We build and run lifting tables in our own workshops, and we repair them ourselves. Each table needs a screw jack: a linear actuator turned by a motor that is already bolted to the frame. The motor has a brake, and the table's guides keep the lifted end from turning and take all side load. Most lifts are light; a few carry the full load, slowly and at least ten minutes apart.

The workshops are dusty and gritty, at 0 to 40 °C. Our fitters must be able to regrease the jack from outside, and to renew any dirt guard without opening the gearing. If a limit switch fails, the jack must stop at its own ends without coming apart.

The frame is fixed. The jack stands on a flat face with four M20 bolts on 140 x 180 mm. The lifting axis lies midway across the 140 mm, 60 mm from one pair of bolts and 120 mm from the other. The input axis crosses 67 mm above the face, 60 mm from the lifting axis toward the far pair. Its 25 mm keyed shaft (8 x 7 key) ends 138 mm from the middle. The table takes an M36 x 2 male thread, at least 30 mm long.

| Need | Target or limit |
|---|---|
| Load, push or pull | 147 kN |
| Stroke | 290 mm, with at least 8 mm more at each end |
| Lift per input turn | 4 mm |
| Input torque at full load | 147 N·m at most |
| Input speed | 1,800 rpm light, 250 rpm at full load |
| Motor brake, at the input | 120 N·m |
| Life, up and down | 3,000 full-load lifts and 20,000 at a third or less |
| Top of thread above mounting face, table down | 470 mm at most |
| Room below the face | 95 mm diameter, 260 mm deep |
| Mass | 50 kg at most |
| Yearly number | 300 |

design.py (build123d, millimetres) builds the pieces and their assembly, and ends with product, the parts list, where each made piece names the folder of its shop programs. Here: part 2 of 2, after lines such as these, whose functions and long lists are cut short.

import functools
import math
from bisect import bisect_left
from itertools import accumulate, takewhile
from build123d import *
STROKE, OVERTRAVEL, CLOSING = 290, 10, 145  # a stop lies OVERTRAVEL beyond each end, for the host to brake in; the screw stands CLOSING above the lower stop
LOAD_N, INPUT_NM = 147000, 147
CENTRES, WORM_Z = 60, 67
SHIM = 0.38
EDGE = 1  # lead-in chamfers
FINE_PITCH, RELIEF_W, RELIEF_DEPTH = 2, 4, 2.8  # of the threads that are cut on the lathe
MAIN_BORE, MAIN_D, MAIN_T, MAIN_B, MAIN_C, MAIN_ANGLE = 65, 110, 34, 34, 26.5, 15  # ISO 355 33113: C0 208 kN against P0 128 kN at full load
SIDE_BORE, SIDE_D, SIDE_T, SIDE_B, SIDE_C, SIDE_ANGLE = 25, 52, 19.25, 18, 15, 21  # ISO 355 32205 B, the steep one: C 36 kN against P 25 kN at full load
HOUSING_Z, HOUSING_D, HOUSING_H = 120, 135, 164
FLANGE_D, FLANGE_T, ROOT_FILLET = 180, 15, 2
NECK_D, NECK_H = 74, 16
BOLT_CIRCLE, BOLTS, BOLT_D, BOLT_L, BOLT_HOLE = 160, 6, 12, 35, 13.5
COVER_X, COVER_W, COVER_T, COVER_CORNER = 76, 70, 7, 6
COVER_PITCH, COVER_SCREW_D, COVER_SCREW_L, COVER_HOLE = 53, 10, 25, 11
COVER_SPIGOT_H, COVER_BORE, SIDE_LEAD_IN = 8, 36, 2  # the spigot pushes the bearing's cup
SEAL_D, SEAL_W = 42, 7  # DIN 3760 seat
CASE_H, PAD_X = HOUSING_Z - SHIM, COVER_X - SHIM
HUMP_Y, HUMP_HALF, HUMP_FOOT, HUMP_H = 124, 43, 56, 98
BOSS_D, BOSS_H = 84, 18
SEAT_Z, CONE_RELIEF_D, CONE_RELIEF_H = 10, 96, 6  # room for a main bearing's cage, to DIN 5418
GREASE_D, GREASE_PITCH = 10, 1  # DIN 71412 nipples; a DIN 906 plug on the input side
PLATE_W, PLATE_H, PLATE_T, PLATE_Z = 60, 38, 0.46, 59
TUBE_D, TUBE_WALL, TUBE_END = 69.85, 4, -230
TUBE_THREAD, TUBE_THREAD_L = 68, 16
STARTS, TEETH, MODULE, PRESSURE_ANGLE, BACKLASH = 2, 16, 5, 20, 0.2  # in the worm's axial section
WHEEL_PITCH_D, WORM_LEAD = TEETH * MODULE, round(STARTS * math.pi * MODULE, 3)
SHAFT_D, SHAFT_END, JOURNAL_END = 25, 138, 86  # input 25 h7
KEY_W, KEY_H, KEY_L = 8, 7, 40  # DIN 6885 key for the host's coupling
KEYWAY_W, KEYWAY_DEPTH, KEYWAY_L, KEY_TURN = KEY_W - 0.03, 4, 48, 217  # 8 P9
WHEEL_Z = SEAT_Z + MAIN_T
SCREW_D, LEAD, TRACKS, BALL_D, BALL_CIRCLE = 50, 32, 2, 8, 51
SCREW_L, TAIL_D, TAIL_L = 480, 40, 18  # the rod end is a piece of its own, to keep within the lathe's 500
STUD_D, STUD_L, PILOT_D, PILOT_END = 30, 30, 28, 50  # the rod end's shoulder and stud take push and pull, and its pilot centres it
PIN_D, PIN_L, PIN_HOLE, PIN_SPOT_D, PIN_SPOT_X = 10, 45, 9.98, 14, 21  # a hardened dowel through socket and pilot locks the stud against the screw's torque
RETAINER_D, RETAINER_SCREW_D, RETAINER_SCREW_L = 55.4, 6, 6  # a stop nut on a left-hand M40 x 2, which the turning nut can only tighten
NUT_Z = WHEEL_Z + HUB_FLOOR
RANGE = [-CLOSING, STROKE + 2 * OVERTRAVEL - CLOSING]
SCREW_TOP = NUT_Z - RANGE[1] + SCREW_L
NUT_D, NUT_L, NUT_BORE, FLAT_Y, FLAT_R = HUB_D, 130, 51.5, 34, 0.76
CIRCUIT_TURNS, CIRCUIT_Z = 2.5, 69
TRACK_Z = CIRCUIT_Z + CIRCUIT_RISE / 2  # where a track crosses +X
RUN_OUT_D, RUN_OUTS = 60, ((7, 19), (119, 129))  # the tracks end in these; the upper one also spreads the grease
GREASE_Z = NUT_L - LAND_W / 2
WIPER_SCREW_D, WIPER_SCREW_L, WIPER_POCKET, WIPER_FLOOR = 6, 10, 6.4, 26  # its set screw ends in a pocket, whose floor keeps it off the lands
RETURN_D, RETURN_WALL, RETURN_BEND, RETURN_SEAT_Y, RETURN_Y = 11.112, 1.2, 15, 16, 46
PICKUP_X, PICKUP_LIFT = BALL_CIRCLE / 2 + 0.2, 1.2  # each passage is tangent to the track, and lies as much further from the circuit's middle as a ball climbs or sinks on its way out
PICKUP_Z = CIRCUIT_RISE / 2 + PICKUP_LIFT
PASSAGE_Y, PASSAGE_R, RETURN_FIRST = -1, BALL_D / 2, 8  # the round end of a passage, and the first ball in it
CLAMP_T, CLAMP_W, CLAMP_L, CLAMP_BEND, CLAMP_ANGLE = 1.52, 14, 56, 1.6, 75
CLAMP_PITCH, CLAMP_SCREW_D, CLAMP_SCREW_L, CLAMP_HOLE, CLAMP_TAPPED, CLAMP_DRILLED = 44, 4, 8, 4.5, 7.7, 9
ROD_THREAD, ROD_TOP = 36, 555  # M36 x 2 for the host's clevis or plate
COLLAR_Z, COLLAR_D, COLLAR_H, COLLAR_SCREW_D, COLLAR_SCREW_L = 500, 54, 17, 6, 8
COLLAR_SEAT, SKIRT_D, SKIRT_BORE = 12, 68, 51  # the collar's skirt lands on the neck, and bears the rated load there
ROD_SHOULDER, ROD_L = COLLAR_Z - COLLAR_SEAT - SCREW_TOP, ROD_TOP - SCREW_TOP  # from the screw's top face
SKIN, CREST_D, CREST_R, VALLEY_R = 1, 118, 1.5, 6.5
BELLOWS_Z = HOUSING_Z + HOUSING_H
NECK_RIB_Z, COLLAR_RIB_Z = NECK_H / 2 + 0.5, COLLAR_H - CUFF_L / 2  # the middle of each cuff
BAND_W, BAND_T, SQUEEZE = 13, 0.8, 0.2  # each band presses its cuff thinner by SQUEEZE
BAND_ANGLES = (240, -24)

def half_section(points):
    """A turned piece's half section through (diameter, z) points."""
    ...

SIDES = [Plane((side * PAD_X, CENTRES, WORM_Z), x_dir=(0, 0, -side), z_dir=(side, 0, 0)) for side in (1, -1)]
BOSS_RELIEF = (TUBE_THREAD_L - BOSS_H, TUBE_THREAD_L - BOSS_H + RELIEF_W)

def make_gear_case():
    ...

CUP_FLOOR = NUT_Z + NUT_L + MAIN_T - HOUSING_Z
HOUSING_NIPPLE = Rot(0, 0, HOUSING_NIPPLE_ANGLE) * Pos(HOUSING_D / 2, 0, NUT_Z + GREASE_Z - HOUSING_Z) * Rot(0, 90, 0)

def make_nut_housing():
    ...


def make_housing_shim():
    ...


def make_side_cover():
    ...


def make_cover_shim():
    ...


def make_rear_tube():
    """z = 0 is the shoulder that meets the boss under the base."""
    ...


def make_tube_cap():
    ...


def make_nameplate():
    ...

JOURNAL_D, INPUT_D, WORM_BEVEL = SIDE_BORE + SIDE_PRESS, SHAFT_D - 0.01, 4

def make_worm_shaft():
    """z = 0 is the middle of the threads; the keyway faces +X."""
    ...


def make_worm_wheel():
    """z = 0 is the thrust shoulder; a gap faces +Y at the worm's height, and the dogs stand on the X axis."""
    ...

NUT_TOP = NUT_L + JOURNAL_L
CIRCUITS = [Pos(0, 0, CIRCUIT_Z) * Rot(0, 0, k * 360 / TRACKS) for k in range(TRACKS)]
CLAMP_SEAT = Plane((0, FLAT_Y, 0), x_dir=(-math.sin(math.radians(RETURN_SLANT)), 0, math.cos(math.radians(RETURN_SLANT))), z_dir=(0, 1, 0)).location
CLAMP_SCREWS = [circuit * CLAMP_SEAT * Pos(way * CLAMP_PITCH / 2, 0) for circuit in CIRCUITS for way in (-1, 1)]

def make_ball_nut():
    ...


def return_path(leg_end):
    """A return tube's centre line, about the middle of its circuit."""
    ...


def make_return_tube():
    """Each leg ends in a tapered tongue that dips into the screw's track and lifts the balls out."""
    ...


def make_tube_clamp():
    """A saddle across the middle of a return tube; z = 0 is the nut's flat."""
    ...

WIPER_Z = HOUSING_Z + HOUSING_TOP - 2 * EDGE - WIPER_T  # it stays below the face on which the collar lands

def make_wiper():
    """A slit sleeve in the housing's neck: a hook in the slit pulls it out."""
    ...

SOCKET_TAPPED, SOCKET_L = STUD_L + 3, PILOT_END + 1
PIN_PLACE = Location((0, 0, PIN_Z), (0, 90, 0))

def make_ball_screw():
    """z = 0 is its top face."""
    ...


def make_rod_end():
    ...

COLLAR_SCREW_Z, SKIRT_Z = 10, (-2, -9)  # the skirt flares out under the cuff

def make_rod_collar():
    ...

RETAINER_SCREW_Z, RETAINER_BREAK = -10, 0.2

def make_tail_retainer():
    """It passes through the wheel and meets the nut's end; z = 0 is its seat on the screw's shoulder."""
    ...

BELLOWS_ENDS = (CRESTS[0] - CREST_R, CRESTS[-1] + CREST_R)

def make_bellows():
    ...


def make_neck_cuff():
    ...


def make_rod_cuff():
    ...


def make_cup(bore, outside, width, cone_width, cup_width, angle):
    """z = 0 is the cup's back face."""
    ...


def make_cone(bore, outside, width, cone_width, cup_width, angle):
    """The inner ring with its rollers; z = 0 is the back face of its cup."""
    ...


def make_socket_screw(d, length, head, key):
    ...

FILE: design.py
def make_set_screw(d, length, key):
    with BuildPart() as screw:
        revolve(half_section([(0, 0), (d, 0), (d, 0.6 - length), (d - 1.2, -length), (0, -length)]), Axis.Z)
        with BuildSketch():
            RegularPolygon(key / 2, 6, major_radius=False)
        extrude(amount=-0.5 * d, mode=Mode.SUBTRACT)
    return screw.part


def make_ball():
    with BuildPart() as ball:
        Sphere(BALL_D / 2)
    return ball.part


def make_rod_pin():
    with BuildPart() as pin:
        Cylinder(PIN_D / 2, PIN_L)
        chamfer(pin.edges().filter_by(GeomType.CIRCLE), EDGE / 2)
    return pin.part


def make_key():
    with BuildPart() as key:
        with BuildSketch():
            SlotOverall(KEY_L, KEY_W)
        extrude(amount=KEY_H)
    return key.part


def make_oil_seal():
    """z = 0 is its outer face; the lip points inward."""
    with BuildPart() as seal:
        revolve(half_section([(SEAL_D, 0), (SEAL_D, 0.5 - SEAL_W), (SEAL_D - 1, -SEAL_W), (SEAL_D - 4, -SEAL_W), (SEAL_D - 4, -2), (SHAFT_D + 5, -2), (SHAFT_D + 5, -6),
                              (SHAFT_D + 2, -6), (JOURNAL_D, -4.8), (JOURNAL_D, -4.2), (SHAFT_D + 2, -2), (SHAFT_D + 2, 0)]), Axis.Z)
    return seal.part


def make_seal_cap():
    with BuildPart() as cap:
        revolve(half_section([(0, -0.4), (SEAL_D - 8, -0.4), (SEAL_D - 7, 0), (SEAL_D, 0), (SEAL_D, 0.5 - SEAL_W), (SEAL_D - 1, -SEAL_W), (SEAL_D - 4, -SEAL_W), (SEAL_D - 4, -2), (0, -2)]), Axis.Z)
    return cap.part


NIPPLE_THREAD_L, PLUG_L = 6, 8


def make_grease_nipple():
    """DIN 71412 A; z = 0 is the underside of its hexagon."""
    with BuildPart() as nipple:
        with BuildSketch():
            RegularPolygon(6.5, 6, major_radius=False)
        extrude(amount=3.5)
        revolve(half_section([(0, -NIPPLE_THREAD_L), (GREASE_D - 1, -NIPPLE_THREAD_L), (GREASE_D, 0.5 - NIPPLE_THREAD_L), (GREASE_D, 3.5), (6.5, 5), (4.8, 6.5), (4.8, 10), (0, 10)]), Axis.Z)
        with Locations((0, 0, 10)):
            Sphere(3.25)
        Hole(1)
    return nipple.part


def make_band(cuff_d):
    """A worm-drive hose clamp on a cuff of that diameter; its screw lies on +X, with the head toward -Y."""
    r = cuff_d / 2 + BAND_T
    with BuildPart() as band:
        with BuildSketch():
            Circle(r)
        extrude(amount=BAND_W / 2, both=True)
        with Locations((r + 2, 0, 0)):
            Box(8, 14, BAND_W - 2)
        fillet(band.edges().filter_by(Axis.Y).group_by(Axis.X)[-1], 3)
        with BuildSketch(Plane.XZ):
            with Locations((r + 3, 0)):
                RegularPolygon(3.5, 6, major_radius=False)
        extrude(amount=12)
        with Locations((r + 3, -12, 0)):
            Box(8, 3, 1.2, mode=Mode.SUBTRACT)
        Cylinder(cuff_d / 2, 2 * BAND_W, mode=Mode.SUBTRACT)
        for k in range(5):  # slots that the screw engages
            with PolarLocations(r, 1, -math.degrees((15 + 2 * k) / r)):
                Box(3 * BAND_T, 0.9, BAND_W / 2, mode=Mode.SUBTRACT)
        with BuildSketch(Plane.YZ.rotated((0, 0, -math.degrees(32 / r))).offset(r - 3)):
            with Locations((3.5, 0)):
                Circle(2.5)
            with Locations((-4.5, 0)):
                Circle(0.8)
            make_hull()
        extrude(amount=4, mode=Mode.SUBTRACT)
    return band.part


def ball_places():
    """One circuit's balls about its middle: how many turns along the track the loaded ones lie."""
    step = (BALL_D + 0.15) / math.hypot(math.pi * BALL_CIRCLE, LEAD)
    count = int(CIRCUIT_TURNS / step) + 1
    turns = [(k - (count - 1) / 2) * step for k in range(count)]
    path = return_path(RETURN_FIRST)
    count = int(path.length / (BALL_D + 0.15)) + 1
    return turns, [path @ (k / (count - 1)) for k in range(count)]


def on_track(turns):
    """The middle of a ball that lies so many turns from the middle of its circuit."""
    return Vector(BALL_CIRCLE / 2, 0, turns * LEAD).rotate(Axis.Z, 360 * (turns - CIRCUIT_TURNS / 2))


if __name__ == "__main__":
    AXIS_HEIGHT = FLANGE_D / 2
    jack = Plane((0, 0, AXIS_HEIGHT), x_dir=(0, 1, 0), z_dir=(1, 0, 0)).location
    level = lambda z: jack * Pos(0, 0, z)
    over = Rot(180, 0, 0)
    outward = Rot(0, 90, 0)
    sides = [jack * side.location * Pos(0, 0, SHIM) for side in SIDES]
    worm = jack * Plane((0, CENTRES, WORM_Z), x_dir=(0, -1, 0), z_dir=(1, 0, 0)).location * Rot(0, 0, KEY_TURN)
    nut = level(NUT_Z)
    circuits = [nut * at for at in CIRCUITS]
    screw = level(SCREW_TOP) * Rot(0, 0, (SCREW_TOP - NUT_Z - TRACK_Z) * 360 / LEAD)
    retainer = level(SCREW_TOP - SCREW_L)
    main_bearings = [level(SEAT_Z), level(HOUSING_Z + CUP_FLOOR) * over]
    side_bearings = [side * Pos(0, 0, -COVER_SPIGOT_H) * over for side in sides]
    main, small = (MAIN_BORE, MAIN_D, MAIN_T, MAIN_B, MAIN_C, MAIN_ANGLE), (SIDE_BORE, SIDE_D, SIDE_T, SIDE_B, SIDE_C, SIDE_ANGLE)
    main_cup, main_cone, side_cup, side_cone = make_cup(*main), make_cone(*main), make_cup(*small), make_cone(*small)
    cover, cover_shim, return_tube, clamp, ball, nipple = make_side_cover(), make_cover_shim(), make_return_tube(), make_tube_clamp(), make_ball(), make_grease_nipple()
    housing_screw, cover_screw = make_socket_screw(BOLT_D, BOLT_L, 18, 10), make_socket_screw(COVER_SCREW_D, COVER_SCREW_L, 16, 8)
    clamp_screw = make_socket_screw(CLAMP_SCREW_D, CLAMP_SCREW_L, 7, 3)
    loaded, returning = ball_places()
    cover_screws = [side * Pos(0, 0, COVER_T) * at for side in sides for at in GridLocations(COVER_PITCH, COVER_PITCH, 2, 2)]

    assembly = Compound(children=[
        jack * make_gear_case(),  # Gear case-1
        level(CASE_H) * make_housing_shim(),  # Housing shim-1
        level(HOUSING_Z) * make_nut_housing(),  # Nut housing-1
        *[level(HOUSING_Z + FLANGE_T) * at * housing_screw for at in PolarLocations(BOLT_CIRCLE / 2, BOLTS)],  # Housing screw
        *[side * Pos(0, 0, -SHIM) * cover_shim for side in sides],  # Cover shim
        *[side * cover for side in sides],  # Side cover
        *[at * cover_screw for at in cover_screws],  # Cover screw
        sides[0] * Pos(0, 0, COVER_T) * make_oil_seal(),  # Oil seal-1
        sides[1] * Pos(0, 0, COVER_T) * make_seal_cap(),  # Seal cap-1
        jack * Pos(-PAD_X, 0, WORM_Z) * Rot(0, -90, 0) * nipple,  # Grease nipple-1
        level(HOUSING_Z) * HOUSING_NIPPLE * nipple,  # Grease nipple-2
        jack * Pos(PAD_X + 2, 0, WORM_Z) * outward * make_set_screw(GREASE_D, PLUG_L, 5),  # Grease plug-1
        jack * Pos(0, HUMP_Y, PLATE_Z) * Rot(-90, 0, 0) * make_nameplate(),  # Nameplate-1
        level(-BOSS_H) * make_rear_tube(),  # Rear tube-1
        level(TUBE_END) * make_tube_cap(),  # Tube cap-1
        *[at * main_cup for at in main_bearings],  # Main cup
        *[at * main_cone for at in main_bearings],  # Main cone
        *[at * side_cup for at in side_bearings],  # Worm cup
        *[at * side_cone for at in side_bearings],  # Worm cone
        worm * make_worm_shaft(),  # Worm shaft-1
        worm * Pos(SHAFT_D / 2 - KEYWAY_DEPTH, 0, SHAFT_END - KEYWAY_L + KEY_L / 2) * outward * make_key(),  # Key-1
        level(WHEEL_Z) * make_worm_wheel(),  # Worm wheel-1
        nut * make_ball_nut(),  # Ball nut-1
        *[at * return_tube for at in circuits],  # Return tube
        *[at * CLAMP_SEAT * clamp for at in circuits],  # Tube clamp
        *[nut * at * Pos(0, 0, CLAMP_T) * clamp_screw for at in CLAMP_SCREWS],  # Clamp screw
        level(WIPER_Z) * make_wiper(),  # Wiper-1
        level(BELLOWS_Z + NECK_RIB_Z) * Pos(WIPER_FLOOR + WIPER_SCREW_L, 0, 0) * outward * make_set_screw(WIPER_SCREW_D, WIPER_SCREW_L, 3),  # Wiper screw-1
        *[at * Pos(place) * ball for at in circuits for place in [*map(on_track, loaded), *returning]],  # Ball
        screw * make_ball_screw(),  # Ball screw-1
        screw * make_rod_end(),  # Rod end-1
        screw * PIN_PLACE * make_rod_pin(),  # Rod pin-1
        level(COLLAR_Z) * make_rod_collar(),  # Rod collar-1
        level(COLLAR_Z + COLLAR_SCREW_Z) * Pos(ROD_THREAD / 2 + COLLAR_SCREW_L, 0, 0) * outward * make_set_screw(COLLAR_SCREW_D, COLLAR_SCREW_L, 3),  # Collar screw-1
        retainer * make_tail_retainer(),  # Tail retainer-1
        retainer * Pos(TAIL_D / 2 + RETAINER_SCREW_L, 0, RETAINER_SCREW_Z) * outward * make_set_screw(RETAINER_SCREW_D, RETAINER_SCREW_L, 3),  # Retainer screw-1
        level(BELLOWS_Z) * make_bellows(),  # Bellows-1
        level(BELLOWS_Z + BELLOWS_ENDS[0]) * make_neck_cuff(),  # Neck cuff-1
        level(BELLOWS_Z + BELLOWS_ENDS[1]) * over * make_rod_cuff(),  # Rod cuff-1
        level(BELLOWS_Z + NECK_RIB_Z) * Rot(0, 0, BAND_ANGLES[0]) * make_band(NECK_D + 2 * (SKIN - SQUEEZE)),  # Neck band-1
        level(COLLAR_Z + COLLAR_RIB_Z) * Rot(0, 0, BAND_ANGLES[1]) * over * make_band(COLLAR_D + 2 * (SKIN - SQUEEZE)),  # Rod band-1
    ])

    CREAM = "#e3e1d2 paint"

    def made(name, material, finish, **more):
        return {name: {"folder": name.lower().replace(" ", "_"), "material": material, "finish": finish, **more}}

    def thread(male, d, pitch, z0, z1):
        return {"male": male, "d": d, "pitch": pitch, "from": [0, 0, z0], "to": [0, 0, z1]}

    def copies(name, first, last):
        return [f"{name}-{k}" for k in range(first, last + 1)]

    def spot(place, *point):
        return [round(v, 3) for v in (place * Pos(*point)).position]

    def put(what, way, travel, **more):
        return {"put": [what] if isinstance(what, str) else what, "from": way, "travel": travel, **more}

    UP, DOWN, INPUT, BLIND, TOP = [1, 0, 0], [-1, 0, 0], [0, 1, 0], [0, -1, 0], [0, 0, 1]
    CIRCUIT_BALLS = len(loaded) + len(returning)
    BALLS = copies("Ball", 1, TRACKS * CIRCUIT_BALLS)
    WHEEL_TURN = 360 / LEAD
    WORM_TURN = WHEEL_TURN * TEETH / STARTS

    def from_the_middle(balls):
        return sorted(range(len(balls)), key=lambda n: abs(n - (len(balls) - 1) / 2))

    def moves(k, points):
        """The moves from point to point of a circuit."""
        places = [(circuits[k] * Pos(point)).position for point in points]
        return [[round(v, 3) for v in b - a] for a, b in zip(places, places[1:])]

    def out_of_track(k, n):
        """A loaded ball's way along the track to the nearer passage, and up it."""
        way = math.copysign(1, loaded[n])
        leaves = on_track(way * PICKUP_Z / LEAD)
        mouth = [Vector(way * PICKUP_X, y, way * PICKUP_Z) for y in (RETURN_FIRST + 1, RETURN_Y + BALL_D)]
        return {"path": [[round(leaves.Z - loaded[n] * LEAD, 3), 0, 0], *moves(k, [leaves, *mouth])], "lead": LEAD, "at": spot(jack, 0, 0, 0)}

    def out_of_tube(k, n):
        """A ball's way from its place in a return tube to the nearer mouth."""
        path, last = return_path(RETURN_FIRST), len(returning) - 1
        points = [path @ (station / (2 * last)) for station in (range(2 * n, 2 * last + 1) if n > last / 2 else range(2 * n, -1, -1))]
        return {"path": moves(k, [*points, points[-1] - Vector(0, 2 * BALL_D, 0)])}

    def circuit_steps(k):
        """With the screw in the nut, the track is filled through the tube's holes; the tube is filled with greased balls, seated and clamped."""
        first, side = k * CIRCUIT_BALLS + 1, radially(circuits[k] * CLAMP_SEAT)
        return [
            *({"put": [f"Ball-{first + n}"], **out_of_track(k, n)} for n in from_the_middle(loaded)),
            {"group": f"circuit {k + 1}", "steps": [{"put": [f"Return tube-{k + 1}"]},
                                                    *({"put": [f"Ball-{first + len(loaded) + n}"], **out_of_tube(k, n)} for n in from_the_middle(returning))]},
            put(f"@circuit {k + 1}", side, 55),
            put(f"Tube clamp-{k + 1}", side, 30),
            put(copies("Clamp screw", 2 * k + 1, 2 * k + 2), side, 30),
        ]

    def radially(place):
        return [round(v, 4) for v in place.z_axis.direction]

    product = {
        "name": "Ball screw jack, 147 kN, 290 mm stroke",
        "yearly": 300,
        "part_of": "lifting table",
        "stands": False,
        "mounted": ["Gear case-1"],
        "pieces": {
            **made("Gear case", "ductile iron", CREAM, threads=[thread(False, TUBE_THREAD, FINE_PITCH, -BOSS_H, BOSS_RELIEF[0])]),
            **made("Nut housing", "ductile iron", CREAM),
            **made("Housing shim", "steel DC01", "steel"),
            **made("Side cover", "structural steel S355", CREAM),
            **made("Cover shim", "steel DC01", "steel"),
            **made("Nameplate", "aluminium 1050-H14", "aluminium"),
            **made("Rear tube", "mild steel S235", CREAM, threads=[thread(True, TUBE_THREAD, FINE_PITCH, TUBE_THREAD_L, RELIEF_W)]),
            **made("Tube cap", "mild steel S235", CREAM),
            **made("Worm shaft", "alloy steel 42CrMo4", "steel"),
            **made("Worm wheel", "nickel-aluminium bronze", "bronze"),
            **made("Ball nut", "case-hardening steel 16MnCr5", "steel"),
            **made("Return tube", "case-hardening steel 16MnCr5", "steel"),
            **made("Tube clamp", "steel DC01", "blackened steel"),
            **made("Wiper", "acetal (POM)", "black plastic"),
            **made("Ball screw", "case-hardening steel 16MnCr5", "steel",
                   threads=[thread(False, STUD_D, FINE_PITCH, 0, -SOCKET_TAPPED), thread(True, TAIL_D, FINE_PITCH, -SCREW_L - TAIL_L, -SCREW_L - RELIEF_W)]),
            **made("Rod end", "alloy steel 42CrMo4", "blackened steel",
                   threads=[thread(True, ROD_THREAD, FINE_PITCH, ROD_L, ROD_SHOULDER + RELIEF_W), thread(True, STUD_D, FINE_PITCH, -STUD_L, -RELIEF_W)]),
            **made("Rod collar", "free-cutting steel 11SMnPb30", "blackened steel", threads=[thread(False, ROD_THREAD, FINE_PITCH, -COLLAR_SEAT, COLLAR_H)]),
            **made("Tail retainer", "alloy steel 42CrMo4", "blackened steel", threads=[thread(False, TAIL_D, FINE_PITCH, -TAIL_L, 0)]),
            **made("Bellows", "rubber CR", "black rubber"),
            **made("Neck cuff", "rubber CR", "black rubber"),
            **made("Rod cuff", "rubber CR", "black rubber"),
            "Main cup": {"bought": "tapered roller bearing 33113, 65 x 110 x 34", "material": "bearing steel 100Cr6", "finish": "steel", "grams": 440},
            "Main cone": {"bought": "tapered roller bearing 33113, 65 x 110 x 34", "material": "bearing steel 100Cr6", "finish": "steel", "grams": 860},
            "Worm cup": {"bought": "tapered roller bearing 32205 B, 25 x 52 x 19.25", "material": "bearing steel 100Cr6", "finish": "steel", "grams": 70},
            "Worm cone": {"bought": "tapered roller bearing 32205 B, 25 x 52 x 19.25", "material": "bearing steel 100Cr6", "finish": "steel", "grams": 115},
            "Ball": {"bought": f"BALL {BALL_D}"},
            "Housing screw": {"bought": f"ISO4762 M{BOLT_D}x{BOLT_L}", "finish": CREAM},
            "Cover screw": {"bought": f"ISO4762 M{COVER_SCREW_D}x{COVER_SCREW_L}", "finish": CREAM},
            "Clamp screw": {"bought": f"ISO4762 M{CLAMP_SCREW_D}x{CLAMP_SCREW_L}"},
            "Collar screw": {"bought": f"ISO4026 M{COLLAR_SCREW_D}x{COLLAR_SCREW_L}"},
            "Retainer screw": {"bought": f"ISO4026 M{RETAINER_SCREW_D}x{RETAINER_SCREW_L}"},
            "Wiper screw": {"bought": f"ISO4026 M{WIPER_SCREW_D}x{WIPER_SCREW_L}"},
            "Rod pin": {"bought": f"hardened dowel pin ISO 8734 A {PIN_D} m6 x {PIN_L}", "material": "bearing steel 100Cr6", "finish": "steel", "grams": 28},
            "Key": {"bought": "parallel key DIN 6885 A 8 x 7 x 40", "material": "steel C45", "finish": "steel", "grams": 17},
            "Oil seal": {"bought": "radial shaft seal DIN 3760 A 25 x 42 x 7 NBR", "material": "rubber NBR", "finish": "black rubber", "grams": 10},
            "Seal cap": {"bought": "sealing end cap 42 x 7 NBR", "material": "rubber NBR", "finish": CREAM, "grams": 14},
            "Grease nipple": {"bought": "grease nipple DIN 71412 A M10x1", "material": "steel", "finish": "nickel", "grams": 8,
                              "threads": [thread(True, GREASE_D, GREASE_PITCH, 0, -NIPPLE_THREAD_L)]},
            "Grease plug": {"bought": "socket pipe plug DIN 906 M10x1", "material": "steel", "finish": CREAM, "grams": 4, "threads": [thread(True, GREASE_D, GREASE_PITCH, 0, -PLUG_L)]},
            "Neck band": {"bought": "worm-drive hose clamp 60-80 x 13", "material": "steel", "finish": "zinc steel", "grams": 32},
            "Rod band": {"bought": "worm-drive hose clamp 45-60 x 13", "material": "steel", "finish": "zinc steel", "grams": 27},
        },
        "bodies": {
            "frame": ["Gear case-1"],
            "worm": ["Worm shaft-1", "Key-1", *copies("Worm cone", 1, 2)],
            "wheel": ["Worm wheel-1", "Ball nut-1", *copies("Main cone", 1, 2), *copies("Return tube", 1, TRACKS), *copies("Tube clamp", 1, TRACKS),
                      *copies("Clamp screw", 1, len(CLAMP_SCREWS)), *BALLS],
            "screw": ["Ball screw-1", "Rod end-1", "Rod pin-1", "Rod collar-1", "Collar screw-1", "Tail retainer-1", "Retainer screw-1", "Rod cuff-1", "Rod band-1"],
        },
        # The threads of the rod end's stud, the retainer, the rear tube and the clamp, collar and retainer screws also get thread adhesive
        "joins": [
            ["Main cone-1", "Worm wheel-1", "press"], ["Main cone-2", "Ball nut-1", "press"], ["Ball nut-1", "Worm wheel-1", "press"],
            ["Worm cone-1", "Worm shaft-1", "press"], ["Worm cone-2", "Worm shaft-1", "press"], ["Key-1", "Worm shaft-1", "press"],
            ["Oil seal-1", "Side cover-1", "press"], ["Seal cap-1", "Side cover-2", "press"],
            ["Rod pin-1", "Ball screw-1", "press"], ["Rod pin-1", "Rod end-1", "press"],  # its hole is drilled at assembly and reamed through both, once the stud is tight
            ["Tube cap-1", "Rear tube-1", "weld"],  # TIG, all round
            ["Nameplate-1", "Gear case-1", "glue"],
            ["Bellows-1", "Neck cuff-1", "glue"],  # the other end is bonded into the rod's cuff likewise
            ["Neck band-1", "Neck cuff-1", "clamp"], ["Rod band-1", "Rod cuff-1", "clamp"],
        ],
        # The jack is sold without motor and brake and does not lock itself: the host's brake holds the worm.
        # Nothing in the jack keeps the screw from turning: the lift is a slide only once the host holds the rod end
        "joints": [
            {"name": "input", "type": "hinge", "on": "frame", "moves": "worm", "at": spot(worm, 0, 0, 0), "axis": BLIND, "range": [mm * WORM_TURN for mm in RANGE]},
            {"name": "wheel", "type": "hinge", "on": "frame", "moves": "wheel", "at": spot(jack, 0, 0, WORM_Z), "axis": DOWN},
            {"name": "lift", "type": "slide", "on": "frame", "moves": "screw", "at": spot(jack, 0, 0, BELLOWS_Z), "axis": UP, "range": RANGE},
        ],
        "couples": [
            {"follows": "wheel", "drive": "input", "ratio": STARTS / TEETH, "between": ["Worm wheel-1", "Worm shaft-1"]},
            {"follows": "lift", "drive": "wheel", "ratio": LEAD / 360, "between": ["Ball screw-1", "Ball-16"]},
        ],
        "stops": [
            {"joint": "lift", "at": RANGE[0], "between": ["Rod collar-1", "Nut housing-1"]},
            {"joint": "lift", "at": RANGE[1], "between": ["Tail retainer-1", "Ball nut-1"]},
        ],
        "springs": [{"copy": "Bellows-1", "from": ["frame", spot(jack, 0, 0, BELLOWS_Z + BELLOWS_ENDS[0])], "to": ["screw", spot(jack, 0, 0, BELLOWS_Z + BELLOWS_ENDS[1])]}],
        "tools": [{"on": "Rod end-1", "at": spot(screw, 0, 0, ROD_L), "payload_kg": round(LOAD_N / 9.8)}],
        "order": [
            {"put": ["Gear case-1"]},
            {"group": "lifting unit", "steps": [
                {"put": ["Ball nut-1"]},
                put("Worm wheel-1", DOWN, 40),
                {"group": "spindle", "steps": [{"put": ["Ball screw-1"]}, put("Rod end-1", UP, PILOT_END + 5), put("Rod pin-1", radially(screw * PIN_PLACE), PIN_L + 5)]},
                put("@spindle", UP, NUT_TOP + RANGE[1] + TAIL_L + 5, lead=LEAD, at=spot(jack, 0, 0, 0)),
                put("Tail retainer-1", DOWN, 25),
                put("Retainer screw-1", INPUT, 15),
                *circuit_steps(0),
                *circuit_steps(1),
                put(["Main cone-1", "Main cup-1"], DOWN, 130),
                put(["Main cone-2", "Main cup-2"], UP, 330),
            ]},
            put("@lifting unit", UP, 210),
            put("Worm shaft-1", INPUT, 175, lead=WORM_LEAD, at=spot(worm, 0, 0, 0)),
            put(["Worm cone-1", "Worm cup-1"], INPUT, 100),
            put(["Worm cone-2", "Worm cup-2"], BLIND, 50),
            put("Cover shim-1", INPUT, 75),
            put("Cover shim-2", BLIND, 25),
            {"group": "input cover", "steps": [{"put": ["Side cover-1"]}, put("Oil seal-1", INPUT, 15)]},
            put("@input cover", INPUT, 80),
            {"group": "closed cover", "steps": [{"put": ["Side cover-2"]}, put("Seal cap-1", BLIND, 15)]},
            put("@closed cover", BLIND, 30),
            put(copies("Cover screw", 1, 4), INPUT, 40),
            put(copies("Cover screw", 5, 8), BLIND, 40),
            put("Housing shim-1", UP, 440),
            put("Nut housing-1", UP, 445),
            put(copies("Housing screw", 1, BOLTS), UP, 45),
            put("Wiper-1", UP, 285),
            put("Wiper screw-1", INPUT, 15),
            {"group": "capped tube", "steps": [{"put": ["Rear tube-1"]}, put("Tube cap-1", DOWN, 10)]},
            put("@capped tube", DOWN, 85),
            put("Rod collar-1", UP, 115),
            put("Collar screw-1", INPUT, 15),
            {"group": "boot", "steps": [{"put": ["Bellows-1"]}, put("Neck cuff-1", DOWN, 10), put("Rod cuff-1", UP, 10), put("Neck band-1", DOWN, 20), put("Rod band-1", UP, 20)]},
            put("@boot", UP, 280),
            put("Grease nipple-1", BLIND, 20),
            put("Grease nipple-2", radially(jack * HOUSING_NIPPLE), 20),
            put("Grease plug-1", INPUT, 20),
            put("Key-1", INPUT, KEYWAY_L + 5),
            put("Nameplate-1", TOP, 10),
        ],
        "tolerances": {"together": [["Ball screw", "Rod end"]]},
        "show": [
            {"move": {"input": 120 * WORM_TURN}, "seconds": 1.6},
            {"move": {"input": -120 * WORM_TURN}, "seconds": 3.1},
            {"move": {"input": 0}, "seconds": 1.6},
        ],
        "spec": {
            "grams": 45000,
            "mates": [["Rod end-1", "M36x2"]],
            "loads": [{"on": "Rod end-1", "newtons": LOAD_N, "way": DOWN, "at": spot(screw, 0, 0, ROD_L)}, {"joint": "input", "newton_metres": INPUT_NM}],
            "flows": [{"of": "grease", "in": spot(level(HOUSING_Z) * HOUSING_NIPPLE, 0, 0, 2), "out": spot(nut, (NUT_BORE + RUN_OUT_D) / 4, 0, GREASE_Z), "bore": 2}],
            "work": [{"drive": "input", "by": "motor", "out": "lift", "travel": STROKE, "newtons": LOAD_N, "rated": INPUT_NM * 1000}],  # the motor is the host's
        },
    }
